**Background**

Soft-robotics groups want to show that a passive object can be made to move by what is wrapped round it. We need a rolling tensegrity robot for research and demonstrations: a passive frame, closed all round by removable soft robotic skins that do the moving. Researchers will take skins off to study them, or try them on other bodies.

**Goals**

- Roll face by face, in any direction, on a level indoor floor, at 20 mm/s or more.
- Report its own shape, with the distance between neighbouring corners to 2 mm, and which corners touch the floor.
- Any skin comes off and goes back by hand, without tools, in ten minutes.
- Let go of all actuating force when power fails or the stop button is pressed.

**Constraints**

- Five robots a year.
- Ready to roll, it fits a 500 mm cube, tether excluded. Mass 3 kg at most.
- The bench gives one air tube of 4 mm outside diameter at 1.9 bar, and one four-pole plug with 5 V at 3 A (15 W), clock and data. Nothing else may trail behind the robot.
- Dry rooms at 15 to 30 °C. The robot bumps into itself as it folds, and this must not damage it.
- Parts and outside work: €9,000 a robot. Tooling: €1,500 in all.
- The maker is a small builder of research instruments. It has a machine shop, laser cutter, sewing and electronics benches, rubber casting and desktop printers. It buys in sheet metal, castings, extrusions, injection moulding, powder-bed printing, composites and circuit boards.

# The design

## What a step asks for

The robot must lean until its weight passes over one side of the face it stands on. For a regular body, that lean is the angle between the face's centre and its side, seen from the body's centre.

| Frame | Faces | Lean to tip | Verdict |
|---|---|---|---|
| Three struts, near an octahedron | 8 | atan(0.289/0.408) = 35° | too much distortion |
| Six struts, near an icosahedron | 20 | atan(0.289/0.756) = 21° | chosen |

Six struts give twelve feet and thirty edges. With 364 mm between the feet of a strut and 50 mm feet, the regular frame measures 1.118 × 364 + 50 = 457 mm across its widest corners. That leaves 43 mm of the 500 mm cube for distortion.

One step carries the body about 125 mm, so 20 mm/s allows 6 s a step. Whether small valves, fed through one line, can fill the muscles in that time must be worked out from their flow.

## Sixty pulls from 15 watts

A step fills thirteen edges, three of them at half pressure, each with a muscle from both neighbouring skins.

| Actuator | At the brief's limits | Verdict |
|---|---|---|
| Motor and cord | a small motor, geared down far enough to pull, tends to hold its cord when power fails | must let go |
| Shape-memory wire | 4% of 178 mm = 7 mm | too short |
| Braided air muscle | about 51 mm stroke; the air line brings the power | chosen |

The braid has a 7 mm bore at a lay of 20°. At 1.9 bar, with 10% lost to friction, it pulls 0.9 × 0.19 × 329 mm² × 1.65 = 93 N at full length. At half stroke, less the bladder's stretch, 42 N is left, and at the end only 4 N. An edge therefore has 84 N at half stroke. I estimate that a step off an even-sided face needs 1.0 to 1.2 bar; this is to be tested.

The bladder is a latex twisting balloon, knotted at one end and bound onto a nylon elbow at the other. It costs little and needs no tool.

Muscles only pull. Twenty-four latex tendons, 7 × 4 mm tube, lengthen them again. Stretched from 85 to about 125 mm, each gives 0.45 MPa × 26 mm² × (1.47 − 0.46) = 12 N. The six edges between parallel struts have no tendon. Their muscles are 148 mm long instead of 178, and hang slack when the frame closes further than they can pull.

## One air tube, so the valves ride inside

Bench valves would need sixty hoses. At 3 mm each they make a bundle about 26 mm thick, which the brief rules out. So each muscle gets a regulator inside the robot: a fill valve, a vent valve and a pressure sensor on one board. The 120 valves weigh 0.54 kg.

Thirty regulators could feed the twin muscles in pairs and halve the valves. But then no skin could be driven apart from its neighbours. I keep sixty.

Ten regulators sit on a five-sided rack round the middle of each strut, five toward each end, so that each of a hub's five skin corners has its own. A guard round each rack takes the knocks. Fill valves are normally shut and vents normally open, so a power cut empties every muscle.

## Skins that snap off

Each hub carries five 8 mm balls. A skin has three corner clips, whose cups catch the ball by 0.3 mm over the front quarter only. The muscles pull across the cup and draw its stiff back against the ball. Screws would hold too, but they need tools.

I take 56 N as the most that a muscle pulls before the frame gives way. Two muscles at 60° then load a ball with 2 × 56 × cos 30° = 97 N.

- **Strut:** ten muscles at 56 N and four tendons at 15 N, all in line, make 620 N. A 10 × 1 mm aluminium tube buckles at π² × 69,000 × 290 / 364² = 1,490 N.
- **Ball post:** with the pull square to it, 97 N × about 17 mm / 50 mm³ = 33 MPa at the 8 mm root. The thinnest neck, 4.5 mm, would see 97 × 3.3 / 8.9 = 36 MPa. Printed nylon breaks at about 48 MPa. A sharper corner adds up to 15%, which makes 41 MPa before any notch, so strength and fatigue life need a test, and the necks must be thickened if they fail it.
- **Clip eye:** 56 N on a 5 mm² seat is 11 MPa.

All twenty covers are cut to one pattern, an elastane triangle, 245 mm a side before its tips are blunted. Its tips fold round the muscles, which lie loose in the hems. Some covers lie slack or stretched as the frame distorts.

## Knowing its shape

A silicone capacitive strip runs beside each muscle, with an elastic leash to the next corner. A rigid sensor would stop the edge folding. In each foot, a force-sensing film on a backing disc reports the floor.

## Materials at five a year

The tooling limit settles most of this table. A mould for the clip, with its undercut cup and two eyes, would not pay back on 300 clips a year.

| Piece | Material | Process | What it asks of the shape |
|---|---|---|---|
| Strut | aluminium 6061-T6 | sawn, drilled | pilot holes in one line |
| Hub, foot core, disc, clip, guard, bus holder | PA12 | powder printing | ways out for the powder |
| Inlet | PA12, painted | powder printing | bores that the dip can seal |
| Foot | silicone | two-part mould | strips off the core's 0.8 mm bead |
| Rack | resin | resin printing, ports reamed | straight galleries, open at the ends |
| Strain sensor | silicone | laser-cut laminate | flat outline |
| Covers, tabs | fabric | laser-cut | one cover pattern |
| Boards | FR4 | etched, reflowed | three designs |

Valves, pressure sensors, films, brass barbs, braid, balloons and screws are bought.

## Air and wires through a folding body

Air enters one rack and passes through all six in turn, by five slack 4 × 2.5 mm lines, to a cap on the last. From each rack, 3 × 2 mm hoses run along the strut to the skins. A bus board on one strut splits power and data into six fused branches. Cable ties hold the tether, so that it cannot pull on plug or barb.

## Building and reaching it again

1. Fit barbs, inserts, valves and sensors to each rack; screw the boards down and solder.
2. Slide the guard over the rack and both onto the strut. One strut also takes the bus holder and its board. Then add hubs, foot cores, discs and films.
3. Hold six struts in a jig, and fit tendons, air lines and bus while the inside is open.
4. Build each skin flat, plug in its hoses and leads, and snap it on.
5. Press on the feet.

A foot pulls off by hand, and its disc lifts out to reach the screw. Regulators are harder to reach. The guard comes off only over one end of the strut, so the skins, tendons, air line, leads and hub there must come off first.

## Check against the brief

The model doesn't yet have the changes named below: the arms of its bus board's rim are still 2 mm thick, and its edges between parallel struts still have only the strips that fold.

| Target | Verdict |
|---|---|
| Roll in any direction | To be tested. Steps off the narrow faces are not yet worked out, and the stiffness of cloth and sensors is assumed |
| 20 mm/s | To be tested; depends on valve flow |
| Shape to 2 mm | Missed where an edge between parallel struts closes below about 75 mm: its strip, which ends 77 mm from the muscle's end, then folds and can't read the length. Before release, a calculation must show that the six fixed strut lengths and the strips that still read give every folded edge to 2 mm, or these edges need a sensor that reads while folded. To be tested elsewhere |
| Floor contact | To be tested |
| Skin off by hand in ten minutes | To be tested. Nothing needs a tool, but the leads plug in under the guards |
| Skins on other bodies | Not shown. The valves stay on the racks, so another body needs a regulator for each muscle as well as 8 mm balls; these are still to be designed |
| Lets go without power | Met by the valves' rest positions, provided that the bench's stop button cuts the 5 V |
| 500 mm cube | To be tested when vented, as the frame then settles and spreads. Under air it measures about 430 × 410 × 370 mm |
| 3 kg | Met by estimate: 2.6 kg |
| 1.9 bar, 4 mm tube | Met: one 4 mm line feeds all racks, and the valves are rated for 2.07 bar. Besides it, only the two leads of the one plug trail |
| 5 V, 3 A | To be tested, with little spare: 6 × 0.48 = 2.9 A, if no strut holds more than four fill valves open and coils pull in one at a time. A step's 26 muscles must therefore fill in turns |
| Survives its own knocks | Missed at one place. In some steps one guard leans on the bus board's rim, with an estimated 23 N at full supply. Over one arm of the rim that is about 63 MPa, too much for nylon. Before release, the arms must be made 4 mm thick instead of 2, which gives 63 × (2/4)² = 16 MPa, and must still clear the hoses and sensor wires beneath. Sideways knocks on the guards are to be tested |
| Dry rooms, 15 to 30 °C | Dryness met: the body is open at seams and corners, which a dry room allows. Heat is open: up to 15 W is released under the covers, and how warm valves and racks get in a 30 °C room must be measured |
| Five a year | Met: no process needs a larger batch |
| €9,000, tooling €1,500 | Not costed; parts, outside work and tooling must be priced before release. Printed nylon, balloon bladders and the single cover pattern serve it; sixty regulators work against it |

design.py (build123d, millimetres) builds the pieces and their assembly, and ends with product, the parts list, where each made piece names the folder of its shop programs. Its other words: bodies: what moves as one, the first standing still; joins: how the copies of a body hold; joints: a tree, each at 0 in the pose drawn; flexible: thin and springy; loops: pins that close a linkage; rocks: how it rocks; cables: drawn only; order: each copy with the way it comes from, and how far; show: about six seconds of the product at work; slings: cloth or cord fast to two bodies; bends: pressed aside as the other moves; yearly: how many are made in a year; spec: the ratings, loads, sizes and flows of such a product; drives: what moves each axis. Part 1 of 2:

FILE: design.py
"""Rolling six-strut tensegrity robot, covered with twenty that carry its sixty air muscles."""
import math
from collections import namedtuple
from functools import cache

from build123d import *


# ---------------------------------------------------------------- pose
FEET = dict(A=(-35, 121, 342), B=(114, -70, 315), C=(55, -175, 240), D=(-128, -75, 294), E=(-179, 25, 241), F=(199, -26, 142),
            G=(-111, -143, 103), H=(20, -123, 25), I=(-115, 64, 25), J=(111, 70, 25), K=(130, 147, 244), L=(-62, 185, 124))  # L
STRUTS = ("HK", "GA", "JE", "FD", "IC", "LB")
SHORT_EDGES = ("AK", "BC", "DE", "FJ", "GH", "IL")  # between parallel struts: no tendon
SPAN = 364  # foot to foot along a strut
# Skins 1 to 20, corners anticlockwise from outside; a skin on a short edge starts at its apex.
SKINS = ("CGH", "DCB", "FBC", "GDE", "IHG", "ADB", "HJF", "KFJ", "AED", "BKA",
         "CHF", "DGC", "LAK", "ELI", "JIL", "BFK", "EIG", "ALE", "HIJ", "JLK")

PLAY, LEAD = 0.2, 0.5  # a side on printed fits; lead-in chamfer
SMALL_SCREW, FRAME_SCREW, RACK_SCREW, FOOT_SCREW = (2.2, 6.5, 4.2, 1.8), (2.9, 9.5, 5.5, 2.4), (2.9, 13, 5.5, 2.4), (3.5, 32, 6.6, 2.9)  # thread, length, head across and high
SMALL_PILOT, FRAME_PILOT, FOOT_PILOT = 1.7, 2.3, 2.8
SCREW_SEAT, SCREW_BOSS_D = 10, 8  # a frame screw forms its thread in 5 mm of nylon and in the strut's wall, and locks as a cross pin

# ---------------------------------------------------------------- strut end (z outward from the foot's centre, x toward the parallel strut)
TUBE_D, TUBE_WALL = 10, 1
SOCKET_TOP, SOCKET_DEPTH, SOCKET_D, HUB_SCREW_Z = -40, 20, 16, -52
TUBE_L = SPAN + 2 * SOCKET_TOP
HUB_TOP, HUB_NECK_D, STEM_SINK = -12, 12, 1.5
ARM_Z, ARM_D, ARM_L = -30, 11, 20  # carries the two posts beside the short edge
# Ball centre and post direction for each of the five skins that meet at a hub.
SEATS = [((14, 11, -13), (-1, 5, 12)), ((-5, 17, -21), (-1, 1, 1)), ((-15, 0, -25), (-2, 0, 1)), ((-5, -17, -21), (-1, -1, 1)), ((14, -11, -13), (-1, -5, 12))]
BALL_D, BALL_LIFT, POST_D, POST_L = 8, 10, 8, 11  # press stud, in one piece with the hub
NECK_DS = (4.5, 5, 5, 5, 4.5)  # the two clips beside the short edge tilt most, the other three pull hardest
# Root, direction and length of the four tendon spigots; spigot k lies between seats k and k + 1.
SPIGOTS = [((7, 5, -27), (1, 2, -1), 23), ((-3, 4, -32), (-1, 1, -2), 27), ((-3, -4, -32), (-1, -1, -2), 27), ((7, -5, -27), (1, -2, -1), 23)]
SPIGOT_D, SPIGOT_BEAD, SPIGOT_BARB_L, SPIGOT_BARBS, SPIGOT_GRIP = 5.5, 7, 4, 2, 13  # a whipping binds the tendon onto the stem behind the barbs
TENDON_D, TENDON_BORE, TENDON_FREE, WHIPPING_D = 7, 4, 85, 1
FOOT_D, FOOT_EDGE = 50, 1
PIPS, PIP_R, PIP_D = 4, 20, 2.5
STEM_D, CORE_D, CORE_BASE, CORE_TOP, CORE_SEAT = 9, 26, 2, 10, 7
BEAD_Z, BEAD_H, BEAD_LAND = 5, 0.8, 0.5  # snap bead on the foot's core, square at the back
DISC_D, DISC_T, DISC_PILOT_D, DISC_PILOT_H = 24, 3, 14, 1.5  # backs the contact sensor over the foot's screw
FILM_D, FILM_T, TAIL_W, TAIL_R, TAIL_BEND = 18, 0.4, 7, 11, 2  # contact sensor; its tail runs down a flat on the core

# ---------------------------------------------------------------- corner clip (origin at the ball, x toward the middle of the skin, z outward)
CORNER, EYE_R, FACET_R = 60, 11.2, 14  # between its two eyes; from the ball to each eye's seat, and to the outside of the ring
RING_H, RING_BACK_H, RING_WALL, RING_CORNER, RING_NOSE, RING_EDGE = 9, 5, 1.6, 4.5, 9, 0.6
CUP_D, THROAT_D, LIP_ARC, CUP_LEAD, SLIT_W, SLIT_TOP = 10.2, 7.4, 90, 3, 0.8, 2.4  # its lips snap over the ball by 0.3
EYE_D, EYE_MOUTH_D = 5.6, 6.6  # the barb passes with its sleeves on, the binding doesn't

# ---------------------------------------------------------------- muscle and strain sensor (origin in the seat of the eye, x along the muscle, z outward)
MUSCLE_D, BRAID_T, BLADDER_T, LENGTH_STEP = 9, 0.4, 0.2, 4
SHANK_D, SHANK_L, BARB_D, BARB_L, INLET_BORE, KNEE_X = 3.2, 7.5, 4.2, 2, 1.6, -4.3
HOSE_D, HOSE_SEAT_D, HOSE_SEAT_TOP, HOSE_SEAT_L = 3, 4.8, 7.5, 3.5  # 3 x 2 polyurethane, bonded into its seat
CUFF_D = SHANK_D + 2 * (BRAID_T + BLADDER_T)
CUFF_L, SWELL_L, BRAID_END, BLADDER_END = 3.6, 8, 1.6, 2.5  # the cuff lies in the eye; braid and balloon end so far behind the seat
BINDING_D, INLET_TILT = 6.6, 35  # the inlet is slid into its eye at this slant, over the cup
KNOT_AT, KNOT_LOOP, KNOT_STRAND = (KNEE_X, 0.4, 5), 3, 2.6
KNOT_TURNS, KNOT_TAIL, KNOT_TAIL_L, KNOT_TIP_D = [(1, 1, 3), (-1, 3, -1)], (-3, 1, 2), 5, 3.6  # axes of its two turns, and the way its tail points
SAGS = dict(GH=24, CH=8)  # these two hang in a bow, and leave their eyes at this angle
SWING = 50  # a corner opens and closes by so much, as its muscles bend at their eyes
LONG_L, SHORT_L = 178, 148  # from eye to eye at full length: on a tendon's edge, and between parallel struts
CLOSED_L = 20  # between parallel struts the frame can close an edge to this, with its muscles hanging slack
BRAID_BORE, BRAID_ANGLE, BRAID_YIELD = 7, 20, 0.9  # at full length; what the friction of the yarns leaves of the pull
BLADDER_D, LATEX_G = 10, 0.45  # unstretched: it lies in folds until the braid has swollen, and latex cement seals them on the inlet; shear modulus in MPa
DEAD_L = 2 * (CUFF_L + SWELL_L)  # cuffs and tapers don't shorten
AIR_BAR, PULL_SPEED, STROKE, SLACK = 1.9, 100, 0.33, 10  # share of the working length; how much further the frame can close a tendon's edge
MOST_PULL = 56  # newtons: the frame gives way before a muscle pulls more, however they are filled
# The strip's electrodes stop SENSOR_END short of each end, where cloth is cast in, and 1 short of each side.
SENSOR_L, SENSOR_W, SENSOR_T, SENSOR_END, SENSOR_EYE_D, SENSOR_AT, LEASH_D = 60, 7, 1, 7, 2, (17, 10.5), 0.8
SENSOR_BOARD, SENSOR_BOARD_AT, SENSOR_SOCKET, STRIP_PINS = (24, 11, 1), (25, 5), (3.6, 6.6), [(21.5, 5), (21.5, 7.5)]

# ---------------------------------------------------------------- cloth
CLOTH_T, FLOOR_Z = 0.5, -MUSCLE_D / 2
TAB_START, TAB_REACH, TAB_WIDTH, TAB_MARGIN = -2, 50, 17, 2
TAB_HEEL, TAB_SIDE, TAB_FAN = (-6, 11), 20, 50  # its inner edge runs from here, under the other muscle
TAB_HOLE_AT, TAB_HOLE_D = (7, 8.5), 6  # for hose and sensor wires
TUCK_L, TUCK_W = 16, 4  # turned under beside the strain sensor, for the stitches of the cover
# Its outer edge stands up in a flute that fills the way between two skins, and curls further over toward the cover.
FLUTE_AT, FLUTE_SLANT, FLUTE_L, FLUTE_WIDTHS = (-9, -7.5), 7, 23, (13, 18)
FLUTES = {"Tab": (1, 6), "Pinched tab": (4.5, 5)}  # rise and radius: the same cloth stands higher where the next skin crowds it
PINCHED = "BD CF DA DB EG EI FC FH GE IH LA".split()
HEM_R, HEM_Z, SEAM_GAP = 6, -0.5, 1  # inside the hem, whose flap lies under the tabs
BARE = 18  # from the eye to the cloth's edge, along a muscle
BARES = dict(CG=(15, 20), GH=(14, 14), HC=(14, 18), IH=(18, 20), HG=(8, 8), GI=(24, 18), DC=(14, 10), AD=(20, 24), DB=(22, 22), BA=(28, 20))
PATTERN_SIDE, PATTERN_TIP, PATTERN_DRAW = 245, 55, 0.35  # the one triangle of all covers; the width at which its tips are cut off; the share by which its flaps centre it
OPEN_SEAMS, HEM_SHIFTS = {"BD": 2, "FJ": 4}, dict(GH=8, HG=-15)  # the slack muscle draws its seam inward
# The covers that are stretched, sag or lie slack, and how far each of their three hems bows in.
BOWS = dict(CGH=(2.5, 8, 3), CHF=(7, 0, 0), IHG=(0, 4, 0), ADB=(2, 0, 2), DCB=(0, 0, 0), FBC=(0, 0, 0), GDE=(0, 0, 0), AED=(0, 0, 0))
# Their wrinkles: the hem that they run over; for each, where it starts in the skin's plane, at what share of that hem it arrives, its width and its height.
WRINKLES = dict(DCB=(1, [((30, 5), 0.72, 28, 3.5), ((56, 5), 0.36, 24, 3), ((100, 5), 0.02, 20, 2.5), ((18, 7), -0.35, 18, 3.5)]),
                FBC=(0, [((138, 46), 0.94, 22, 1.5), ((136, 70), 0.68, 26, 2.5), ((139, 100), 0.42, 26, 3), ((126, 104), 0.21, 20, 2), ((100, 88), 0.03, 20, 2)]),
                CGH=(1, [((62, 5), 0.14, 18, 1), ((48, 12), 0.5, 24, 1.5), ((40, 22), 0.85, 22, 1)]))
WRINKLE_SINK, WRINKLE_FLANK = 0.3, 0.4  # its skirts die into the cloth; its height halfway out
WRINKLE_RUN, WRINKLE_ROLL, WRINKLE_TURN = (0.05, 0.7, 0.95, 1, 0.9), (0.9, 0.6, 0.05), 40  # its swell in even steps along its run, and in turns round the hem

# ---------------------------------------------------------------- regulators (x along the strut from its middle, z out from its axis)
RACK_FLAT, RACK_HALF, GALLERY_Z, GALLERY_D = 13, 51, 10, 1.6
RING_R, RING_W, MAIN_R, MAIN_ANGLE, MAIN_D = 7.5, 2, 8, 144, 2  # supply: a bore from end to end, and a ring under the fill valves of each half
SCALLOP_D, SCALLOP_R, SCALLOP_X = 10, 16, 36
FITTING_D, FITTING_L, FITTING_COLLAR_D, FITTING_COLLAR_H, GLUE_GAP = 3, 5, 4.5, 2, 0.1  # barbs and inserts are set in epoxy, so that no thread is forced into the resin
HOSE_BARB, LINE_BARB, FITTING_BARB_L = (2, 2.7, 1.1), (2.5, 3.3, 1.6), 5  # the tube's bore, the barb's crest, the bore through it
RACK_SCREW_Z, RACK_SCREW_SEAT = 44, 13
GUARD_R, GUARD_HALF, FIN_T, FIN_BAR, FIN_POSTS, POST_W, HOOP_Z, HOOP_T = 37, 54, 2, 4.5, (0, 19, 38, 50), 3, 38, 2  # the other struts meet it before the boards
VALVE, VALVE_X, VALVE_Y = (23.4, 7.9, 9), 4, 4.2
PORT_D, PORT_L, PORT_DEPTH, PORT_LEAD, PORT_XS, VENT_W = 2.5, 2, 3.2, 0.4, (11, 20), 1.2  # a valve's inlet is the first port
PIN_D, PIN_HOLE, PIN_L, VALVE_PINS = 0.7, 1, 2.2, [(6, -1.9), (6, 1.9)]
BOARD_POST_X, BOARD_POST_D, BOARD_SCREW, BOARD_INSERT = 33, 6, (2, 6, 4, 1.6), (2, 4, 3)  # the insert's thread, length and outside
GAUGE, GAUGE_X, GAUGE_PINS = (8, 7, 4), 42, [(x, y) for x in (-2.54, 2.54) for y in (-2.54, 2.54)]
REGULATOR, REGULATOR_X, BOARD_HOLE, BOARD_CORNER = (49.5, 22.2, 1.2), 2, 2.5, 1
BOARD_Z = RACK_FLAT + VALVE[2]
BUS_IN, BUS_OUT, SENSOR_IN, FOOT_IN, SOCKET_H = (11, -6.6), (11, 6.6), (48.4, -6.6), (48.4, 6.6), 4.3
HOLDER_Z, HOLDER_L, HOLDER_POSTS, HOLDER_H, HOLDER_ANGLE = -84, 12, (-17, 17), 18, 72  # on strut FD, toward F, between two runs of hose
HOLDER_WEB, ANCHOR_X, ANCHOR_W, ANCHOR_TOP, ANCHOR_BAR = (5, 8), -27, 8, 20, 3  # the tether is tied to a post beside the board
BUS_BOARD, TETHER_IN = (44, 32, 1.6), (-7, 0)
FENDER_T, FENDER_H, FENDER_ARM_W = 2, 4, 8  # the guard of strut HK meets this rim before the board and its plugs
BRANCH_OUTS = [(x, y) for y in (-12, 12) for x in (-12, 0, 12)]

# ---------------------------------------------------------------- tether
LINE_D, PAIR_D, BUS_D, POWER_D, DATA_D = 4, 1.4, 2, 4, 2.5  # the air line is 4 x 2.5 polyurethane
TIE_W, TIE_T, TIE_HEAD, AIR_TIE_AT = 2.5, 1, 4, 13  # cable ties take the tether's pull off plug and barb
TETHER_PLUG, TETHER_PLUG_AT = (28, 9), Location((231, 199, 4.5), (0, 0, 45))
AIR_UNION, AIR_UNION_AT = (26, 9), Location((238, 387, 4.5), (0, 0, 80))
# Points on each line's way from its connector; the last gives the heading toward the robot.
AIR_RUN = [(209, 335, 2), (154, 242, 2), (166, 195, 4), (198, 160, 18), (199, 112, 44), (185, 60, 69), (167, 10, 104)]
POWER_RUN = [(205, 160, 6), (165, 70, 50), (145, 35, 80)]
DATA_RUN = [(185, 123, 2), (151, -2, 2), (119, -50, 21), (95, -95, 55)]

BOTTOM = (Align.CENTER, Align.CENTER, Align.MIN)
TOP = (Align.CENTER, Align.CENTER, Align.MAX)

# ================================================================ layout
PARTNER = {a: b for edge in SHORT_EDGES for a, b in (edge, edge[::-1])}
STRUT_OF = {foot: strut for strut in STRUTS for foot in strut}


def strut_ends(a, b):
    """The frames of both feet: the strut starts at the first and points at the second."""
    start, aim = Vector(FEET[a]), Vector(FEET[b])
    z = (aim - start).normalized()
    x = Vector(FEET[PARTNER[a]]) + Vector(FEET[PARTNER[b]]) - start - aim
    x -= z * x.dot(z)
    return {a: Plane(start, x, -z), b: Plane(start + z * SPAN, x, z)}


END = {foot: frame for strut in STRUTS for foot, frame in strut_ends(*strut).items()}
MIDDLE = {strut: END[strut[1]].offset(-SPAN / 2) for strut in STRUTS}


def at(frame, *point):
    return frame.from_local_coords(Vector(*point))


def along(frame, *way):
    return (at(frame, *way) - frame.origin).normalized()


def seat_of(foot, skin):
    """Which of the hub's five posts this skin takes."""
    p, q = skin.replace(foot, "")
    seat = 0 if PARTNER[foot] in (p, q) else 2 if PARTNER[p] == q else 1
    return seat if END[foot].to_local_coords((END[p].origin + END[q].origin) / 2).Y > 0 else 4 - seat


Muscle = namedtuple("Muscle", "number skin foot far seat clip line mouth knot span length sag corner")
EYES = [Vector(EYE_R, 0).rotate(Axis.Z, side * CORNER / 2) for side in (-1, 1)]


def turned(items, by=1):
    return items[by:] + items[:by]


def lay_skin(index, skin):
    """The skin's three muscles. Each runs from the first eye of its own clip to the second eye of the next; a clip points midway between its two muscles."""
    balls = [at(END[foot], SEATS[seat_of(foot, skin)][0]) for foot in skin]
    normal = (balls[1] - balls[0]).cross(balls[2] - balls[0])
    runs, sags = list(zip(balls, turned(balls))), [SAGS.get(foot + far, 0) for foot, far in zip(skin, turned(skin))]
    for _ in range(6):
        lines = [Plane(start, end - start, normal) for start, end in runs]
        mouths = [Plane(line.location * Rot(0, 0, sag)) for line, sag in zip(lines, sags)]
        knots = [Plane(line.location * Location(((end - start).length, 0), 180 - sag)) for line, sag, (start, end) in zip(lines, sags, runs)]
        clips = [Plane(ball, mouth.x_dir + knot.x_dir, normal) for ball, mouth, knot in zip(balls, mouths, turned(knots, -1))]
        runs = [(at(clip, EYES[0]), at(after, EYES[1])) for clip, after in zip(clips, turned(clips))]
    for k, (start, end) in enumerate(runs):
        span = (end - start).length
        yield Muscle(3 * index + k + 1, skin, skin[k], turned(skin)[k], seat_of(skin[k], skin), clips[k], lines[k], mouths[k], knots[k],
                     span, span if sags[k] else int(span / LENGTH_STEP) * LENGTH_STEP, sags[k], mouths[k].x_dir.get_angle(knots[k - 1].x_dir))


MUSCLES = [muscle for index, skin in enumerate(SKINS) for muscle in lay_skin(index, skin)]
ON_EDGE = {m.foot + m.far: m for m in MUSCLES}


def next_of(m):
    return muscles_of(m.skin)[m.skin.index(m.far)]


def muscles_of(skin):
    return [m for m in MUSCLES if m.skin == skin]


def skin_plane(skin):
    return muscles_of(skin)[0].line.offset(HEM_Z)


def hem_line(m):
    """Two points on the hem's axis, in the skin's plane, so far outside the muscle that the seam to the next skin closes."""
    own, twin = (muscle.line.offset(HEM_Z) for muscle in (m, ON_EDGE[m.far + m.foot]))
    gap, ends = OPEN_SEAMS.get("".join(sorted(m.foot + m.far)), SEAM_GAP), []
    for point in (at(own, BARE, 0), at(own, m.span - BARE, 0)):
        across = twin.origin - point
        across -= twin.x_dir * across.dot(twin.x_dir)
        closing = (twin.y_dir - own.y_dir).dot(across.normalized())
        reach = (across.length - 2 * (HEM_R + CLOTH_T) - gap) / closing - HEM_SHIFTS.get(m.foot + m.far, 0)
        ends.append(skin_plane(m.skin).to_local_coords(point - own.y_dir * reach))
    return ends


def cloth_corners(skin):
    """In the skin's plane, for each corner: the middle of the cloth's edge, and the way from there into the cloth."""
    ends = [[skin_plane(skin).to_local_coords(at(eye, bare, 0, HEM_Z)) for eye, bare in zip((m.mouth, m.knot), BARES.get(m.foot + m.far, (BARE, BARE)))] for m in muscles_of(skin)]
    return [((start + end) / 2, (start - end).normalized().rotate(Axis.Z, 90)) for (start, _), (_, end) in zip(ends, turned(ends, -1))]


def crossing_of(p, q, r, s):
    """Where the line through p and q crosses that through r and s."""
    return p + (q - p) * ((r - p).cross(s - r).Z / (q - p).cross(s - r).Z)


PATTERN = [Vector(side * PATTERN_TIP / 2, PATTERN_TIP * math.sqrt(3) / 2 - PATTERN_SIDE / math.sqrt(3)).rotate(Axis.Z, turn) for turn in (0, 120, 240) for side in (-1, 1)]


def pattern_plane(skin):
    """How the triangle lies on a taut skin: each side across one corner, and each tip over one muscle. From where all corners would be equally bare, its flaps draw it toward the skin's middle."""
    corners, muscles = cloth_corners(skin), muscles_of(skin)
    aim = sum((way.rotate(Axis.Z, -CORNER / 2 - 120 * k) for k, (_, way) in enumerate(corners)), Vector()).normalized()
    ways = [aim.rotate(Axis.Z, CORNER / 2 + 120 * k) for k in range(3)]
    centre = sum((way * way.dot(point) for (point, _), way in zip(corners, ways)), Vector()) * 2 / 3
    middle = sum((at(m.clip, 0, 0, HEM_Z) * next_of(m).span for m in muscles), Vector()) / sum(m.span for m in muscles)
    return Plane(centre + (skin_plane(skin).to_local_coords(middle) - centre) * PATTERN_DRAW, aim, (0, 0, 1))


def flaps(skin):
    """For each hem, on the triangle: a frame on its axis with x along it, and in that frame the triangle's two sides that run out to the tip."""
    for k, m in enumerate(muscles_of(skin)):
        start, end = map(pattern_plane(skin).to_local_coords, hem_line(m))
        frame = Plane(start, end - start, (0, 0, 1))
        before, left, right, after = map(frame.to_local_coords, turned(PATTERN, 2 * k - 1)[:4])
        yield frame, [(before, left), (after, right)]


def flap_ends(sides, run):
    """The x of both ends of a flap, so far out from the hem's axis."""
    return [crossing_of(*side, Vector(0, -run), Vector(1, -run)).X for side in sides]


def drape_plane(skin):
    """The frame of a slack cover. It lies under the skin, and each of its three planes opens one corner."""
    lines = [(point, point + way.rotate(Axis.Z, 90)) for point, way in cloth_corners(skin)]
    a, b, c = [crossing_of(*line, *after) for line, after in zip(lines, turned(lines))]
    foot = crossing_of(a, a + (c - b).rotate(Axis.Z, 90), b, b + (c - a).rotate(Axis.Z, 90))
    apex = foot - (0, 0, math.sqrt((foot - a).dot(b - foot)))
    return Plane(apex + (0, 0, HEM_R), a - apex, c - apex)


def post_plane(seat):
    ball, way = SEATS[seat]
    return Plane(ball, z_dir=way).offset(-BALL_LIFT)


def spigot_plane(number):
    """At the spigot's tip."""
    root, way, length = SPIGOTS[number]
    return Plane(root, z_dir=way).offset(length)


def station(seat, end=1):
    """One of a rack's ten places for a regulator, in the rack's coordinates; seat k of a hub is fed from face k."""
    return Plane((0, 0, 0), (0, 0, end), Vector(1, 0).rotate(Axis.Z, end * (36 + 72 * seat)))


def station_of(foot, seat):
    return Plane(END[foot].offset(-SPAN / 2).location * station(seat).location)


STATIONS = [station(seat, end).location for seat in range(len(SEATS)) for end in (1, -1)]
OUTLETS = [place * Plane((RACK_HALF, 0, GALLERY_Z), z_dir=(1, 0, 0)).location for place in STATIONS]
MAINS = [Plane(Vector(MAIN_R, 0).rotate(Axis.Z, MAIN_ANGLE), z_dir=(0, 0, way)).offset(RACK_HALF).location for way in (-1, 1)]


def on_faces(x, y, z=RACK_FLAT):
    return [place * Pos(x, y, z) for place in STATIONS]


PORTS = [place for x in PORT_XS for y in (-VALVE_Y, VALVE_Y) for place in on_faces(x, y)] + on_faces(GAUGE_X, 0)


def radial(z, radius):
    """Seat of a screw that goes into the strut's wall."""
    return Plane((radius, 0, z), z_dir=(1, 0, 0))


STRUT_HOLES = (-SPAN / 2 - HUB_SCREW_Z, HOLDER_Z, RACK_SCREW_Z, SPAN / 2 + HUB_SCREW_Z)  # the second is used on one strut only
HOLDER = Plane(MIDDLE["FD"].location * Pos(0, 0, HOLDER_Z))
BUS_SEAT = Plane((0, 0, 0), (0, 0, 1), Vector(1, 0).rotate(Axis.Z, HOLDER_ANGLE)).offset(HOLDER_H)
BUS = Plane(HOLDER.location * BUS_SEAT.location)


# ================================================================ frame
def make_strut():
    with BuildPart() as strut:
        Cylinder(TUBE_D / 2, TUBE_L)
        Cylinder(TUBE_D / 2 - TUBE_WALL, TUBE_L, mode=Mode.SUBTRACT)
        with Locations(*[radial(z, 0) for z in STRUT_HOLES]):
            Cylinder(FRAME_PILOT / 2, TUBE_D, align=BOTTOM, mode=Mode.SUBTRACT)
    return strut.part


def make_hub():
    mouth, bore = SOCKET_TOP - SOCKET_DEPTH, TUBE_D / 2 + PLAY
    posts = [post_plane(seat) for seat in range(len(SEATS))]
    with BuildPart() as hub:
        with BuildSketch(Plane.XZ):
            Polygon((0, HUB_TOP), (0, mouth), (SOCKET_D / 2, mouth), (SOCKET_D / 2, SOCKET_TOP + 4), (HUB_NECK_D / 2, ARM_Z + 2), (HUB_NECK_D / 2, HUB_TOP), align=None)
        revolve(axis=Axis.Z)
        with Locations(radial(ARM_Z, 0)):
            Cylinder(ARM_D / 2, ARM_L, align=BOTTOM)
        with Locations(radial(HUB_SCREW_Z, 0)):
            Cylinder(SCREW_BOSS_D / 2, SCREW_SEAT, align=BOTTOM)
        with Locations(*posts):
            Cylinder(POST_D / 2, POST_L, align=TOP)
        for post, neck in zip(posts, NECK_DS):
            with Locations(post):
                Cone(POST_D / 2, neck / 2, BALL_LIFT - math.sqrt(BALL_D ** 2 - neck ** 2) / 2 + PLAY, align=BOTTOM)
        with Locations(*[post.offset(BALL_LIFT) for post in posts]):
            Sphere(BALL_D / 2)
        for number, (_, _, length) in enumerate(SPIGOTS):
            with Locations(spigot_plane(number).offset(-SPIGOT_BARB_L)):
                Cylinder(SPIGOT_D / 2, length - SPIGOT_BARB_L, align=TOP)
            with Locations(*[spigot_plane(number).offset(-k * SPIGOT_BARB_L) for k in range(SPIGOT_BARBS)]):
                Cone(SPIGOT_BEAD / 2, TENDON_BORE / 2, SPIGOT_BARB_L, align=TOP)
        with BuildSketch(Plane.XZ):  # strut socket with its lead-in
            Polygon((0, mouth), (bore + LEAD, mouth), (bore, mouth + LEAD), (bore, SOCKET_TOP), (0, SOCKET_TOP), align=None)
        revolve(axis=Axis.Z, mode=Mode.SUBTRACT)
        with Locations((0, 0, HUB_TOP)):  # pilot for the foot's stem
            CounterBoreHole(FOOT_PILOT / 2, STEM_D / 2 + PLAY, STEM_SINK, FOOT_SCREW[1] - CORE_SEAT + HUB_TOP + 2)
        with Locations(radial(HUB_SCREW_Z, SCREW_SEAT)):
            Cylinder(FRAME_PILOT / 2, SCREW_SEAT, align=TOP, mode=Mode.SUBTRACT)
    return hub.part


def bead():
    """Half section of the snap bead that holds the foot on its core."""
    return [(CORE_D / 2, BEAD_Z), (CORE_D / 2 + BEAD_H, BEAD_Z), (CORE_D / 2 + BEAD_H, BEAD_Z + BEAD_LAND), (CORE_D / 2, BEAD_Z + BEAD_LAND + BEAD_H)]


def make_foot_core():
    with BuildPart() as core:
        with BuildSketch(Plane.XZ):
            Polygon((0, HUB_TOP - STEM_SINK), (STEM_D / 2 - LEAD, HUB_TOP - STEM_SINK), (STEM_D / 2, HUB_TOP - STEM_SINK + LEAD), (STEM_D / 2, CORE_BASE),
                    (CORE_D / 2, CORE_BASE), *bead(), (CORE_D / 2, CORE_TOP - 1), (CORE_D / 2 - 1, CORE_TOP), (DISC_PILOT_D / 2 + LEAD, CORE_TOP), (DISC_PILOT_D / 2 + PLAY, CORE_TOP - LEAD),
                    (DISC_PILOT_D / 2 + PLAY, CORE_SEAT), (0, CORE_SEAT), align=None)
        revolve(axis=Axis.Z)
        with Locations((0, 0, CORE_SEAT)):
            Hole(FOOT_SCREW[0] / 2 + PLAY)
        with Locations((TAIL_R, 0)):  # way for the sensor's tail
            Box(CORE_D, TAIL_W + 2 * LEAD, CORE_D, align=(Align.MIN, Align.CENTER, Align.MIN), mode=Mode.SUBTRACT)
    return core.part


def make_backing_disc():
    """Lifts out with the contact sensor on it, to reach the foot's screw."""
    with BuildPart() as disc:
        with BuildSketch(Plane.XZ):
            Polygon((0, DISC_T), (DISC_D / 2 - LEAD, DISC_T), (DISC_D / 2, DISC_T - LEAD), (DISC_D / 2, 0), (DISC_PILOT_D / 2, 0), (DISC_PILOT_D / 2, -DISC_PILOT_H),
                    (SCREW_BOSS_D / 2, -DISC_PILOT_H), (SCREW_BOSS_D / 2, LEAD), (0, LEAD), align=None)
        revolve(axis=Axis.Z)
        with BuildSketch(Plane.XZ) as way:  # the tail bends down over a rounded edge
            with Locations((TAIL_R - 2 * TAIL_BEND, DISC_T)):
                Rectangle(CORE_D, CORE_D, align=(Align.MIN, Align.CENTER))
                Rectangle(2 * TAIL_BEND, CORE_D, align=(Align.MIN, Align.MAX), mode=Mode.SUBTRACT)
            fillet(way.vertices().sort_by_distance((TAIL_R, DISC_T))[0], TAIL_BEND)
        extrude(amount=TAIL_W / 2 + LEAD, both=True, mode=Mode.SUBTRACT)
    return disc.part


def make_foot():
    roof = CORE_TOP + DISC_T + FILM_T
    with BuildPart() as foot:
        with BuildSketch(Plane.XZ) as half:
            Circle(FOOT_D / 2)
            Rectangle(FOOT_D, FOOT_D, align=Align.MIN, mode=Mode.INTERSECT)
            fillet(half.vertices().sort_by(Axis.X)[-1], FOOT_EDGE)
            Polygon((0, 0), (CORE_D / 2 + BEAD_H, 0), (CORE_D / 2, BEAD_H), *bead(), (CORE_D / 2, roof), (0, roof), align=None, mode=Mode.SUBTRACT)
        revolve(axis=Axis.Z)
        with PolarLocations(PIP_R, PIPS, start_angle=180 / PIPS):
            Cone(PIP_D / 4, PIP_D / 2, PIP_D / 2, align=TOP)
    return foot.part


# ================================================================ skins
def make_clip():
    """A thin ring with an eye for each of two muscles, and a slit cup that snaps onto the hub's ball.
    The muscles draw the cup's back onto the ball. The ring holds that back stiff, so only the free lips at the front catch."""
    seat, side = BALL_D / 2 + PLAY, CUP_D / 2 + PLAY
    throat = Vector(THROAT_D / 2, -math.sqrt(seat ** 2 - (THROAT_D / 2) ** 2))
    way = (BALL_D + PLAY) / 2
    half = math.radians(CORNER / 2)
    shoulder = Vector(FACET_R, side).rotate(Axis.Z, CORNER / 2)
    eye_x = math.sqrt(BINDING_D ** 2 - EYE_D ** 2) / 2
    with BuildPart() as clip:
        with BuildSketch(Plane.XY.offset(FLOOR_Z)) as ring:
            Polygon((-side / math.sin(half), 0), (shoulder.X, -shoulder.Y), (FACET_R / math.cos(half), 0), (shoulder.X, shoulder.Y), align=None)
            back, shoulders, nose = ring.vertices().group_by(Axis.X)
            for corners, radius in ((back, side - 2 * LEAD), (shoulders, RING_CORNER), (nose, RING_NOSE)):
                fillet([ring.vertices().sort_by_distance(corner)[0] for corner in corners], radius)
            offset(amount=-RING_WALL, mode=Mode.SUBTRACT)
        extrude(amount=RING_H)
        with BuildSketch(Plane.XZ):  # the ring's crown falls toward the cup
            drop = RING_H - RING_BACK_H
            crown = ((EYE_R + side) ** 2 + drop ** 2) / (2 * drop)
            with Locations((EYE_R, FLOOR_Z + RING_H - crown - PLAY / 2)):
                Circle(crown)
        extrude(amount=FACET_R, both=True, mode=Mode.INTERSECT)
        fillet(clip.edges().filter_by(lambda edge: edge.bounding_box().min.Z > FLOOR_Z + 1), RING_EDGE)
        Sphere(CUP_D / 2)
        split(bisect_by=Plane.XY.offset(FLOOR_Z))
        with BuildSketch(Plane.XZ):  # ball seat, flared below its throat
            Circle(seat)
            Polygon((0, 0), (0, FLOOR_Z), tuple(throat * FLOOR_Z / throat.Y)[:2], align=None)
            Rectangle(FACET_R, FACET_R, align=(Align.MIN, Align.CENTER), mode=Mode.INTERSECT)
        revolve(axis=Axis.Z, mode=Mode.SUBTRACT)
        with BuildSketch(Plane(Location((PLAY / 2, 0), LIP_ARC / 2) * Plane.XZ.location)):  # behind the lips the ball passes, over a lead-in
            Polygon((0, 0), (0, FLOOR_Z), (way + CUP_LEAD, FLOOR_Z), (way, FLOOR_Z + CUP_LEAD), (way, 0), align=None)
        revolve(axis=Axis((PLAY / 2, 0), (0, 0, 1)), revolution_arc=360 - LIP_ARC, mode=Mode.SUBTRACT)
        for eye in EYES:
            with BuildSketch(Plane((0, 0, SLIT_TOP - CUP_D / 2), (0, 0, 1), eye)):
                SlotOverall(CUP_D, SLIT_W)
            extrude(amount=side, mode=Mode.SUBTRACT)
            with Locations(Plane(eye, z_dir=eye)):
                Sphere(BINDING_D / 2, mode=Mode.SUBTRACT)
            with Locations(Plane(eye, z_dir=eye).offset(eye_x - PLAY)):
                Cone(EYE_D / 2, EYE_MOUTH_D / 2, FACET_R - EYE_R - eye_x + 2 * PLAY, align=BOTTOM, mode=Mode.SUBTRACT)
    return clip.part


def make_inlet():
    """An elbow: its barb lies in the balloon's mouth, and the hose is bonded into its top."""
    with BuildPart() as inlet:
        with BuildSketch():
            Polygon((KNEE_X, 0), (SHANK_L + BARB_L, 0), (SHANK_L + BARB_L, SHANK_D / 2), (SHANK_L, BARB_D / 2), (SHANK_L, SHANK_D / 2), (KNEE_X, SHANK_D / 2), align=None)
        revolve(axis=Axis.X)
        with Locations((KNEE_X, 0, -SHANK_D / 2 - PLAY)):
            Box(SHANK_D, SHANK_D + PLAY, HOSE_SEAT_TOP, align=BOTTOM)
        with Locations((KNEE_X, 0, HOSE_SEAT_TOP)):
            Cylinder(HOSE_SEAT_D / 2, HOSE_SEAT_L + 1, align=TOP)
            CounterBoreHole(INLET_BORE / 2, HOSE_D / 2 + PLAY / 4, HOSE_SEAT_L, HOSE_SEAT_TOP + INLET_BORE / 2 + PLAY / 2)
        with Locations(Plane.YZ.offset(KNEE_X)):
            Cylinder(INLET_BORE / 2 - PLAY / 4, SHANK_L + BARB_L - KNEE_X, align=BOTTOM, mode=Mode.SUBTRACT)
    return inlet.part


def make_knot():
    """The balloon's far end: gathered under the binding, and shut by an overhand knot."""
    knee, tail = Vector(KNEE_X, 0), Plane(KNOT_AT, z_dir=KNOT_TAIL)
    with BuildPart() as knot:
        with Locations(Plane.YZ.offset(KNEE_X)):
            Cylinder(SHANK_D / 2, CUFF_L - KNEE_X, align=BOTTOM)
            Sphere(SHANK_D / 2 + PLAY / 2)
        with Locations(Plane(knee, z_dir=tail.origin - knee)):
            Cylinder(KNOT_STRAND / 2, (tail.origin - knee).length, align=BOTTOM)
        for k, way in enumerate(KNOT_TURNS):
            with Locations(Plane(tail.offset(k).origin, z_dir=way)):
                Torus(KNOT_LOOP / 2, KNOT_STRAND / 2)
        with Locations(tail):
            Cone(KNOT_STRAND / 3, KNOT_TIP_D / 2 - PLAY, KNOT_TAIL_L, align=BOTTOM)
        with Locations(tail.offset(KNOT_TAIL_L)):
            Sphere(KNOT_TIP_D / 2)
    return knot.part


def sleeve(length, sag, inset, wall, end):
    """A muscle's tube from the origin along x, drawn down to a cuff at each end."""
    cuff, belly, mouth = CUFF_D / 2 - inset, MUSCLE_D / 2 - inset, Plane.XY.rotated((0, 0, sag))
    outer = [(-end, cuff), (CUFF_L, cuff), (CUFF_L + SWELL_L, belly)]
    half = length / 2 - at(mouth, CUFF_L + SWELL_L, 0).X
    with BuildPart() as tube:
        with BuildSketch(mouth):
            Polygon(*[(x, r - wall) for x, r in outer], *outer[::-1], align=None)
        revolve(axis=Axis(mouth.origin, mouth.x_dir))
        section = tube.faces().sort_by(Axis(mouth.origin, mouth.x_dir))[-1]
        mirror(about=Plane.YZ.offset(length / 2))
        if sag:
            revolve(section, Axis(at(mouth, CUFF_L + SWELL_L, -half / math.sin(math.radians(sag))), (0, 0, -1)), 2 * sag)
        else:
            extrude(section, 2 * half)
    return tube.part


@cache
def make_braid(length, sag):
    return sleeve(length, sag, 0, BRAID_T, BRAID_END)


@cache
def make_bladder(length, sag):
    return sleeve(length, sag, BRAID_T, BLADDER_T, BLADDER_END)


def make_binding():
    """Twine, wound over the cuff into a bead and soaked with glue, which bonds the braid's yarns. It is wider than the eye, and takes the muscle's pull to the clip."""
    with BuildPart() as binding:
        with BuildSketch():
            Circle(BINDING_D / 2)
            Polygon((-BLADDER_END, CUFF_D / 2 - BRAID_T), (-BRAID_END, CUFF_D / 2 - BRAID_T), (-BRAID_END, CUFF_D / 2), (BINDING_D, CUFF_D / 2), (-BLADDER_END, BINDING_D),
                    align=None, mode=Mode.INTERSECT)
        revolve(axis=Axis.X)
    return binding.part


def make_sensor():
    """Cut from a five-layer laminate of Shore 10 A silicone: ground, dielectric, signal, dielectric, ground.
    One end is sewn to the tab and carries the leads. An elastic leash from the eye to the next corner keeps it taut, with 1 N at most."""
    with BuildPart() as sensor:
        with BuildSketch():
            RectangleRounded(SENSOR_L, SENSOR_W, 1, align=(Align.MIN, Align.CENTER))
            with Locations((SENSOR_L - SENSOR_END / 2, 0)):
                Circle(SENSOR_EYE_D / 2, mode=Mode.SUBTRACT)
        extrude(amount=SENSOR_T)
    return sensor.part


FLUTE = Plane(Location(FLUTE_AT, FLUTE_SLANT))


def tab_outline(flute=(0, 0), tuck=0):
    """The flat of a tab, with so much cloth for each end of its flute and for its tuck."""
    ends, tuck_start = [(0, 0), (0, -flute[0]), (FLUTE_L, -flute[1]), (FLUTE_L, 0)], TAB_REACH - TUCK_L
    outline = [*(tuple(at(FLUTE, *end))[:2] for end in ends), (at(FLUTE, FLUTE_L, 0).X, TAB_MARGIN), (tuck_start, TAB_MARGIN), (tuck_start, TAB_MARGIN - tuck),
               (TAB_REACH, TAB_MARGIN - tuck), (TAB_REACH, TAB_WIDTH), tuple(Vector(TAB_HEEL) + Vector(TAB_SIDE, 0).rotate(Axis.Z, TAB_FAN))[:2], TAB_HEEL, (TAB_START, 0)]
    with BuildSketch() as flat:
        Polygon(*dict.fromkeys(outline), align=None)
        with Locations(TAB_HOLE_AT):
            Circle(TAB_HOLE_D / 2, mode=Mode.SUBTRACT)
    return flat.sketch


def flute_turns(rise, radius):
    """How far the flute curls over at each end."""
    return [math.degrees((width - rise) / (radius + CLOTH_T / 2)) for width in FLUTE_WIDTHS]


@cache
def make_tab(rise, radius):
    """The top of its flat lies at z = 0."""
    curl, turns = Axis(at(FLUTE, 0, -2 * CLOTH_T - radius, CLOTH_T + rise), FLUTE.x_dir), flute_turns(rise, radius)
    near, far = [FLUTE.y_dir.rotate(Axis((0, 0, 0), FLUTE.x_dir), turn) * (radius + CLOTH_T / 2) for turn in turns]
    with BuildPart() as tab:
        with BuildSketch(Plane(curl.position, FLUTE.x_dir)):
            with Locations((0, radius)):
                Rectangle(FLUTE_L, CLOTH_T, align=Align.MIN)
        revolve(axis=curl, revolution_arc=180)
        split(bisect_by=Plane(curl.position + near, z_dir=(near + far).cross(FLUTE.x_dir * FLUTE_L + far - near)))
        extrude(tab.faces().sort_by(Axis.Z)[0], amount=rise)
        revolve(tab.faces().sort_by(Axis.Z)[0], Axis(at(FLUTE, 0, 0, CLOTH_T), FLUTE.x_dir), 90)
        extrude(tab_outline(), amount=-CLOTH_T)
        with BuildSketch(Plane.XZ.offset(-TAB_MARGIN)):  # tuck
            with Locations((TAB_REACH, 0)):
                Rectangle(TUCK_L, CLOTH_T, align=Align.MAX)
        revolve(axis=Axis((0, TAB_MARGIN, -2 * CLOTH_T), (1, 0, 0)), revolution_arc=180)
        with Locations((TAB_REACH, TAB_MARGIN, -3 * CLOTH_T)):
            Box(TUCK_L, TUCK_W, CLOTH_T, align=(Align.MAX, Align.MIN, Align.MAX))
    return tab.part


HEM_ROLL = math.pi * (HEM_R + CLOTH_T / 2)  # cloth in one hem


def wrapped_cover(skin):
    """The triangle, each tip rolled round one muscle and laid flat behind the skin."""
    hems = list(flaps(skin))
    with BuildPart() as cloth:
        with BuildSketch(Plane.XY.offset(HEM_R)):
            Polygon(*[tuple(at(frame, x, 0))[:2] for frame, sides in hems for x in flap_ends(sides, 0)], align=None)
        extrude(amount=CLOTH_T)
        for frame, sides in hems:
            for turn in range(0, 181, 20):
                start, end = flap_ends(sides, HEM_ROLL * turn / 180)
                with BuildSketch(Plane(frame.location * Rot(90 + turn, 0, 0))):
                    with Locations((start, HEM_R)):
                        Rectangle(end - start, CLOTH_T, align=Align.MIN)
            loft()
            with BuildSketch(frame.offset(-HEM_R - CLOTH_T)):
                Polygon((start, 0), (end, 0), *[(tip.X, -tip.Y - HEM_ROLL) for _, tip in sides[::-1]], align=None)
            extrude(amount=CLOTH_T)
    return cloth.part


def hem_arc(m, out=0, beyond=0):
    """The axis of a slack cover's hem; or the line so far outside it, and so much longer at each end."""
    (start, end), bow = hem_line(m), BOWS[m.skin][m.skin.index(m.foot)]
    chord, half = Plane((start + end) / 2, end - start, (0, 0, 1)), (end - start).length / 2
    if not bow:
        return Edge.make_line(*[at(chord, side * (half + beyond), -out) for side in (-1, 1)])
    radius = (half ** 2 + bow ** 2) / (2 * bow)
    sweep = math.degrees(math.asin(half / radius) + beyond / radius)
    return Edge.make_three_point_arc(*[at(chord, Vector(0, radius - out).rotate(Axis.Z, turn) + (0, bow - radius)) for turn in (sweep, 0, -sweep)])


def wrinkle(hem, radius, start, share, width, height):
    """A fold that rises out of the cloth, runs to a hem of this radius and dies away round it."""
    end = Plane(hem @ share, hem % share, (hem % share).rotate(Axis.Z, -90))
    run = [(Pos((Vector(start) - end.origin) * (1 - k / (len(WRINKLE_RUN) - 1))) * end.location, swell) for k, swell in enumerate(WRINKLE_RUN)]
    roll = [(end.location * Rot(k * WRINKLE_TURN, 0, 0), swell) for k, swell in enumerate(WRINKLE_ROLL)]
    with BuildPart() as fold:
        for sections in (run, roll):
            for place, swell in sections:
                half, base, rise = width * (1 + swell) / 4, radius - WRINKLE_SINK, (height + WRINKLE_SINK) * swell
                with BuildSketch(Plane(place)):
                    with BuildLine():
                        Spline([(half * x, base + rise * y) for x, y in ((1, 0), (0.5, WRINKLE_FLANK), (0, 1), (-0.5, WRINKLE_FLANK), (-1, 0))], tangents=((-half, rise / 3), (-half, -rise / 3)))
                        Polyline((-half, base), (0, HEM_R / 2), (half, base))
                    make_face()
            loft()
    return fold.part


def cushion(skin, grow=0):
    """The room that a slack cover shuts in, or with grow its outside, in the cover's frame."""
    muscles, radius = muscles_of(skin), HEM_R + grow
    over, sizes = WRINKLES.get(skin, (0, []))
    folds = [wrinkle(hem_arc(muscles[over]), radius, *size) for size in sizes]
    hems = [hem_arc(m, radius, BARE) for m in muscles]
    with BuildPart() as room:
        with BuildSketch():
            with BuildLine():
                add(hems)
                for hem, after in zip(hems, turned(hems)):
                    Line(hem @ 1, after @ 0)
            make_face()
        extrude(amount=radius, both=True)
        fillet([room.edges().sort_by_distance(hem @ 0.5 + (0, 0, z))[0] for hem in hems for z in (-radius, radius)], radius - PLAY)
        for fold in folds:
            add(fold)
    return drape_plane(skin).location.inverse() * room.part


def draped_cover(skin):
    """The same triangle where it is stretched, sags or lies slack."""
    outside, inside = cushion(skin, CLOTH_T), cushion(skin)
    with BuildPart() as cloth:
        add(outside)
        Box(SPAN, SPAN, SPAN, align=Align.MIN, mode=Mode.INTERSECT)
        add(inside, mode=Mode.SUBTRACT)
    return cloth.part


def make_cover(number):
    """All twenty are one triangle of elastane. Its flaps are sewn to the three tabs, and the muscles lie loose in the hems."""
    skin = SKINS[number - 1]
    return draped_cover(skin) if skin in BOWS else wrapped_cover(skin)


# ================================================================ regulators and boards
def make_rack():
    """Manifold for ten regulators. A supply ring feeds the inlet of each fill valve. Its outlet is linked to the vent valve's inlet and to the muscle's gallery;
    the vent valve's outlet opens to the room. So the higher pressure is always on a valve's inlet."""
    bore, link = TUBE_D / 2 + PLAY, Vector(PORT_XS[0] - PORT_XS[1], 2 * VALVE_Y)
    crossing = sum(PORT_XS) / 2
    with BuildPart() as rack:
        with BuildSketch():
            RegularPolygon(RACK_FLAT, len(SEATS), major_radius=False)
        extrude(amount=RACK_HALF, both=True)
        with Locations((SCALLOP_R, 0, SCALLOP_X)):  # keys the guard
            Cylinder(SCALLOP_D / 2, RACK_HALF, align=BOTTOM, mode=Mode.SUBTRACT)
        with Locations(*on_faces(BOARD_POST_X, 0)):
            Cylinder(BOARD_POST_D / 2, VALVE[2], align=BOTTOM)
        with BuildSketch(Plane.XZ):  # bore for the strut with its lead-ins, and the two supply rings
            Polygon((0, -RACK_HALF), (bore + PLAY, -RACK_HALF), (bore, LEAD - RACK_HALF), (bore, RACK_HALF - LEAD), (bore + PLAY, RACK_HALF), (0, RACK_HALF), align=None)
            with Locations((RING_R, PORT_XS[0]), (RING_R, -PORT_XS[0])):
                Rectangle(RING_W, RING_W)
        revolve(axis=Axis.Z, mode=Mode.SUBTRACT)
        with Locations(MAINS[0]):
            Hole(MAIN_D / 2, 2 * RACK_HALF)
        with Locations(*OUTLETS):
            Cylinder(GALLERY_D / 2, RACK_HALF - crossing, align=TOP, mode=Mode.SUBTRACT)
        with Locations(*OUTLETS, *MAINS):
            Cylinder((FITTING_D + GLUE_GAP) / 2, FITTING_L + LEAD, align=TOP, mode=Mode.SUBTRACT)
        with Locations(*PORTS):
            Cylinder(PORT_D / 2, PORT_DEPTH, align=TOP, mode=Mode.SUBTRACT)
            Cone(PORT_D / 2, PORT_D / 2 + PORT_LEAD, PORT_LEAD, align=TOP, mode=Mode.SUBTRACT)
        with Locations(*on_faces(PORT_XS[0], -VALVE_Y)):  # supply ring to fill valve
            Cylinder(GALLERY_D / 2, RACK_FLAT - RING_R + RING_W / 2, align=TOP, mode=Mode.SUBTRACT)
        with Locations(*[place * Plane((0, 0, 0), z_dir=link).location for place in on_faces(crossing, 0, GALLERY_Z)]):  # fill valve to vent valve
            Box(GALLERY_D + PLAY, GALLERY_D + PLAY, link.length, mode=Mode.SUBTRACT)
        with Locations(*on_faces(PORT_XS[1], VALVE_Y)):  # vent groove
            Box(BOARD_POST_X - PORT_XS[1] - BOARD_POST_D / 2, VENT_W, PORT_L + 1, align=(Align.MIN, Align.CENTER, Align.MAX), mode=Mode.SUBTRACT)
        with Locations(*on_faces(BOARD_POST_X, 0, BOARD_Z)):
            Cylinder((BOARD_INSERT[2] + GLUE_GAP) / 2, BOARD_INSERT[1], align=TOP, mode=Mode.SUBTRACT)
            Cylinder(BOARD_SCREW[0] / 2 + PLAY, BOARD_SCREW[1], align=TOP, mode=Mode.SUBTRACT)
        with Locations(radial(RACK_SCREW_Z, RACK_SCREW_SEAT)):
            Cylinder(RACK_SCREW[0] / 2 + PLAY, RACK_SCREW_SEAT, align=TOP, mode=Mode.SUBTRACT)
    return rack.part


def make_guard():
    """Five fins that stand on the rack's corners, and two hoops. The rack's screw goes through its key."""
    corner = RACK_FLAT / math.cos(math.pi / len(SEATS)) + PLAY
    with BuildSketch(Plane.XZ) as side:
        with Locations((GUARD_R, 0)):
            Rectangle(FIN_BAR, 2 * GUARD_HALF, align=(Align.MAX, Align.CENTER))
        with Locations(*[(corner, z) for z in sorted({way * z for z in FIN_POSTS for way in (-1, 1)})]):
            Rectangle(GUARD_R - corner, POST_W, align=(Align.MIN, Align.CENTER))
    fin = extrude(side.sketch, amount=FIN_T / 2, both=True)
    with BuildPart() as guard:
        with PolarLocations(0, len(SEATS)):
            add(fin)
        with BuildSketch(Plane.XY.offset(HOOP_Z), Plane.XY.offset(-HOOP_Z)):
            RegularPolygon(GUARD_R, len(SEATS))
            RegularPolygon(GUARD_R - HOOP_T / math.cos(math.pi / len(SEATS)), len(SEATS), mode=Mode.SUBTRACT)
        extrude(amount=POST_W / 2, both=True)
        with BuildSketch(Plane.XY.offset(SCALLOP_X)):
            with Locations((SCALLOP_R, 0)):
                Circle(SCALLOP_D / 2)
                Rectangle(SCALLOP_D + 2 * LEAD, SCALLOP_D - 2 * LEAD - 2, mode=Mode.INTERSECT)
            Rectangle(2 * (corner + LEAD), SCALLOP_D, mode=Mode.INTERSECT)
        extrude(amount=FIN_POSTS[-1] + POST_W / 2 - SCALLOP_X)
        with Locations(radial(RACK_SCREW_Z, GUARD_R)):
            Cylinder(RACK_SCREW[2] / 2 + HOOP_T, FIN_BAR, align=TOP)
            CounterBoreHole(RACK_SCREW[0] / 2 + PLAY, RACK_SCREW[2] / 2 + PLAY, GUARD_R - RACK_SCREW_SEAT, GUARD_R)
    return guard.part

def make_bus_holder():
    thick, deep = HOLDER_WEB
    under, end = -3, ANCHOR_X - ANCHOR_W / 2  # the web clears the board's pins
    fender = BUS_BOARD[1] / 2 + LEAD
    with BuildPart() as holder:
        Cylinder(SOCKET_D / 2, HOLDER_L)
        with Locations(radial(0, 0)):
            Cylinder(SCREW_BOSS_D / 2, SCREW_SEAT, align=BOTTOM)
        with BuildSketch(Plane(BUS_SEAT.location * Plane.XZ.location)):
            with Locations((end, under - deep)):
                Rectangle(HOLDER_POSTS[1] - end, deep, align=Align.MIN)
                Rectangle(ANCHOR_W, ANCHOR_TOP - under + deep, align=Align.MIN)
            with Locations((0, under)):
                Rectangle(HOLDER_L - 2, HOLDER_H + under, align=(Align.CENTER, Align.MAX))
            with Locations((ANCHOR_X, ANCHOR_TOP - ANCHOR_BAR)):  # slot for the tie
                Rectangle(TIE_W + 2 * LEAD, TIE_T + LEAD, align=(Align.CENTER, Align.MAX), mode=Mode.SUBTRACT)
        extrude(amount=thick / 2, both=True)
        with Locations(BUS_SEAT.location * Pos(0, fender, -FENDER_T)):
            Box(BUS_BOARD[0], FENDER_T, FENDER_T + FENDER_H, align=(Align.CENTER, Align.MIN, Align.MIN))
            Box(BUS_BOARD[0], FENDER_ARM_W, FENDER_T, align=(Align.CENTER, Align.MAX, Align.MIN))
            with Locations(*[(x, 0) for x in HOLDER_POSTS]):
                Box(FENDER_ARM_W, fender + thick / 2, FENDER_T, align=(Align.CENTER, Align.MAX, Align.MIN))
        with Locations(*[BUS_SEAT.location * Pos(x, 0) for x in HOLDER_POSTS]):
            Cylinder(BOARD_POST_D / 2, deep - under, align=TOP)
            Hole(SMALL_PILOT / 2, SMALL_SCREW[1])
        Cylinder(TUBE_D / 2 + PLAY, HOLDER_L, mode=Mode.SUBTRACT)
        with Locations(radial(0, SCREW_SEAT)):
            Cylinder(FRAME_PILOT / 2, SCREW_SEAT, align=TOP, mode=Mode.SUBTRACT)
    return holder.part


def bare_board(size, centre, screws=(), pins=()):
    with BuildPart() as board:
        with BuildSketch():
            with Locations(centre):
                RectangleRounded(*size[:2], BOARD_CORNER)
            for places, d in ((screws, BOARD_HOLE), (pins, PIN_HOLE)):
                if places:
                    with Locations(*places):
                        Circle(d / 2, mode=Mode.SUBTRACT)
        extrude(amount=size[2])
    return board.part


def make_regulator_board():
    pins = [(x, y + side) for side in (-VALVE_Y, VALVE_Y) for x, y in VALVE_PINS] + [(GAUGE_X + x, y) for x, y in GAUGE_PINS]
    return bare_board(REGULATOR, (REGULATOR_X + REGULATOR[0] / 2, 0), [(BOARD_POST_X, 0)], pins)


def make_sensor_board():
    return bare_board(SENSOR_BOARD, (SENSOR_BOARD[0] / 2, SENSOR_BOARD[1] / 2), pins=STRIP_PINS)


def make_bus_board():
    return bare_board(BUS_BOARD, (0, 0), [(x, 0) for x in HOLDER_POSTS])


# ================================================================ bought parts
def port_stem(length):
    """Hangs from the origin. It is drawn at the size of its O-ring of 0.5 cord, squeezed 20% in the reamed port"""
    with BuildPart() as stem:
        Cylinder(PORT_D / 2, length, align=TOP)
        chamfer(stem.edges().sort_by(Axis.Z)[0], PORT_LEAD)
    return stem.part


def make_valve():
    """Fill and vent valves have one outside."""
    stem = port_stem(PORT_L)
    with BuildPart() as valve:
        with Locations((VALVE_X, 0)):
            Box(*VALVE, align=(Align.MIN, Align.CENTER, Align.MAX))
        with Locations(*[(x, 0, -VALVE[2]) for x in PORT_XS]):
            add(stem)
        with Locations(*VALVE_PINS):
            Cylinder(PIN_D / 2, PIN_L, align=BOTTOM)
    return valve.part


def make_pressure_sensor():
    stem = port_stem(VALVE[2] + PORT_L)
    with BuildPart() as gauge:
        Box(*GAUGE, align=TOP)
        add(stem)
        with Locations(*GAUGE_PINS):
            Cylinder(PIN_D / 2, PIN_L, align=BOTTOM)
    return gauge.part


def barb_stem(tube_bore, crest):
    """Stands on a fitting's collar; its tip is narrower than the tube's bore."""
    with BuildPart() as stem:
        with BuildSketch(Plane.XZ.shift_origin((0, 0, FITTING_COLLAR_H))):
            Polygon((0, 0), (tube_bore / 2 + PLAY / 2, 0), (tube_bore / 2 + PLAY / 2, FITTING_BARB_L / 2), (crest / 2, FITTING_BARB_L / 2), (tube_bore / 2 - PLAY / 2, FITTING_BARB_L), (0, FITTING_BARB_L), align=None)
        revolve(axis=Axis.Z)
    return stem.part


def make_fitting(tube_bore, crest, bore):
    stem = barb_stem(tube_bore, crest)
    with BuildPart() as fitting:
        Cylinder(FITTING_COLLAR_D / 2, FITTING_COLLAR_H, align=BOTTOM)
        Cylinder(FITTING_D / 2, FITTING_L, align=TOP)
        add(stem)
        Hole(bore / 2)
    return fitting.part


def make_screw(d, length, head_d, head_h, point=0.8):
    """Pan head with a cross recess; the length of its point is a share of its thread."""
    with BuildPart() as screw:
        with BuildSketch(Plane.XZ):
            Polygon((0, -length), (d * (1 - point) / 2, -length), (d / 2, point * d - length), (d / 2, 0), (head_d / 2, 0), (head_d / 2, 0.6 * head_h), (head_d / 3, head_h), (0, head_h), align=None)
        revolve(axis=Axis.Z)
        with Locations((0, 0, head_h)):
            for turn in (0, 90):
                Box(head_d / 2, d / 5, head_h / 2, rotation=(0, 0, turn), align=TOP, mode=Mode.SUBTRACT)
    return screw.part


def make_insert(thread, length, outside):
    with BuildPart() as insert:
        Cylinder(outside / 2, length, align=TOP)
        Hole(thread / 2)
    return insert.part


def make_contact_sensor():
    """With its short tail, which ends level with the underside of the core."""
    drop = CORE_TOP + DISC_T - CORE_BASE
    with BuildPart() as film:
        with BuildSketch(Plane.XZ) as tail:
            with Locations((0, -drop)):
                Rectangle(TAIL_R + FILM_T, drop + FILM_T, align=Align.MIN)
                Rectangle(TAIL_R, drop, align=Align.MIN, mode=Mode.SUBTRACT)
            for grow in (FILM_T, 0):
                fillet(tail.vertices().sort_by_distance((TAIL_R + grow, grow))[0], TAIL_BEND + grow)
        extrude(amount=TAIL_W / 2, both=True)
        Cylinder(FILM_D / 2, FILM_T, align=BOTTOM)
    return film.part


def make_blanking_cap():
    """As stretched over its barb."""
    stem = barb_stem(*LINE_BARB[:2])
    with BuildPart() as cap:
        with Locations((0, 0, FITTING_COLLAR_H)):
            Cylinder(LINE_BARB[1] / 2 + 0.8, FITTING_BARB_L + 1, align=BOTTOM)
        add(stem, mode=Mode.SUBTRACT)
    return cap.part


def make_tie(inside):
    """A cable tie drawn tight round this outline, its head on the +x side and its tail cut off."""
    with BuildPart() as tie:
        with BuildSketch():
            add(offset(inside, TIE_T, mode=Mode.PRIVATE))
            with Locations((inside.bounding_box().max.X, 0)):
                Rectangle(TIE_HEAD, TIE_HEAD, align=(Align.MIN, Align.CENTER))
            add(inside, mode=Mode.SUBTRACT)
        extrude(amount=TIE_W / 2, both=True)
    return tie.part


def make_tether_tie():
    """Round the anchor's bar and the two leads that lie on it, one over the other."""
    with BuildSketch() as inside:
        with Locations((-ANCHOR_BAR, 0)):
            Rectangle(ANCHOR_BAR + POWER_D + DATA_D, HOLDER_WEB[0], align=(Align.MIN, Align.CENTER))
        fillet(inside.vertices().group_by(Axis.X)[-1], POWER_D / 2)
    return make_tie(inside.sketch)


def make_air_tie():
    """Round the strut and the supply line."""
    slope = math.degrees(math.acos((TUBE_D - LINE_D) / 2 / MAIN_R))
    side = [Vector(TUBE_D / 2, 0).rotate(Axis.Z, slope), Vector(LINE_D / 2, 0).rotate(Axis.Z, slope) + (MAIN_R, 0)]
    with BuildSketch() as inside:
        Circle(TUBE_D / 2)
        with Locations((MAIN_R, 0)):
            Circle(LINE_D / 2)
        Polygon(*[(p.X, -p.Y) for p in side], *side[::-1], align=None)
    return make_tie(inside.sketch)


def make_coupling(length, d):
    """An in-line connector, lying along x."""
    with BuildPart() as coupling:
        Cylinder(d / 2 - 1, length, rotation=(0, 90, 0))
        with Locations((-length / 4, 0), (length / 4, 0)):
            Cylinder(d / 2, length / 3, rotation=(0, 90, 0))
    return coupling.part


# ================================================================ assembly
KNOTS = {"Pink knot": "#e77aa0", "Green knot": "#5cae3c", "Yellow knot": "#d9c22e", "Red knot": "#d8404a"}
KNOT_EDGES = ("GC CG HF CD", "FC CH BD DB BA CF", "DG GD IH", "HC CB")  # the other muscles take the colours in turn
AIR_ORDER = "JEAGICDFHKBL"  # the supply enters each rack at the first of its two feet
SENSOR_Z = FLOOR_Z - CLOTH_T - SENSOR_T  # under the tab


def tab_kind(m):
    return "Pinched tab" if m.foot + m.far in PINCHED else "Tab"


def knot_kind(m):
    return next((name for name, edges in zip(KNOTS, KNOT_EDGES) if m.foot + m.far in edges), list(KNOTS)[m.number % len(KNOTS)])


def cut_length(m):
    return SHORT_L if PARTNER[m.foot] == m.far else LONG_L


def sleeve_kind(m, sleeve):
    return f"{'bowed ' * bool(m.sag)}{'short ' * (cut_length(m) == SHORT_L)}{sleeve} {m.length:.0f}".capitalize()


def supply_of(foot):
    """Seat of the rack's supply barb at this end; x points away from the strut."""
    middle, out = MIDDLE[STRUT_OF[foot]], Vector(1, 0).rotate(Axis.Z, MAIN_ANGLE)
    return Plane(at(middle, out * MAIN_R) + END[foot].z_dir * RACK_HALF, along(middle, out), END[foot].z_dir)


def outlet_of(m):
    return station_of(m.foot, m.seat).location * Plane((RACK_HALF, 0, GALLERY_Z), (0, 0, 1), (1, 0, 0)).location


def regulator_of(m):
    return station_of(m.foot, m.seat).offset(BOARD_Z).location


def braids(kind):
    return [m.line.location * Pos((m.span - m.length) / 2, 0) * make_braid(m.length, m.sag) for m in MUSCLES if sleeve_kind(m, "braid") == kind]
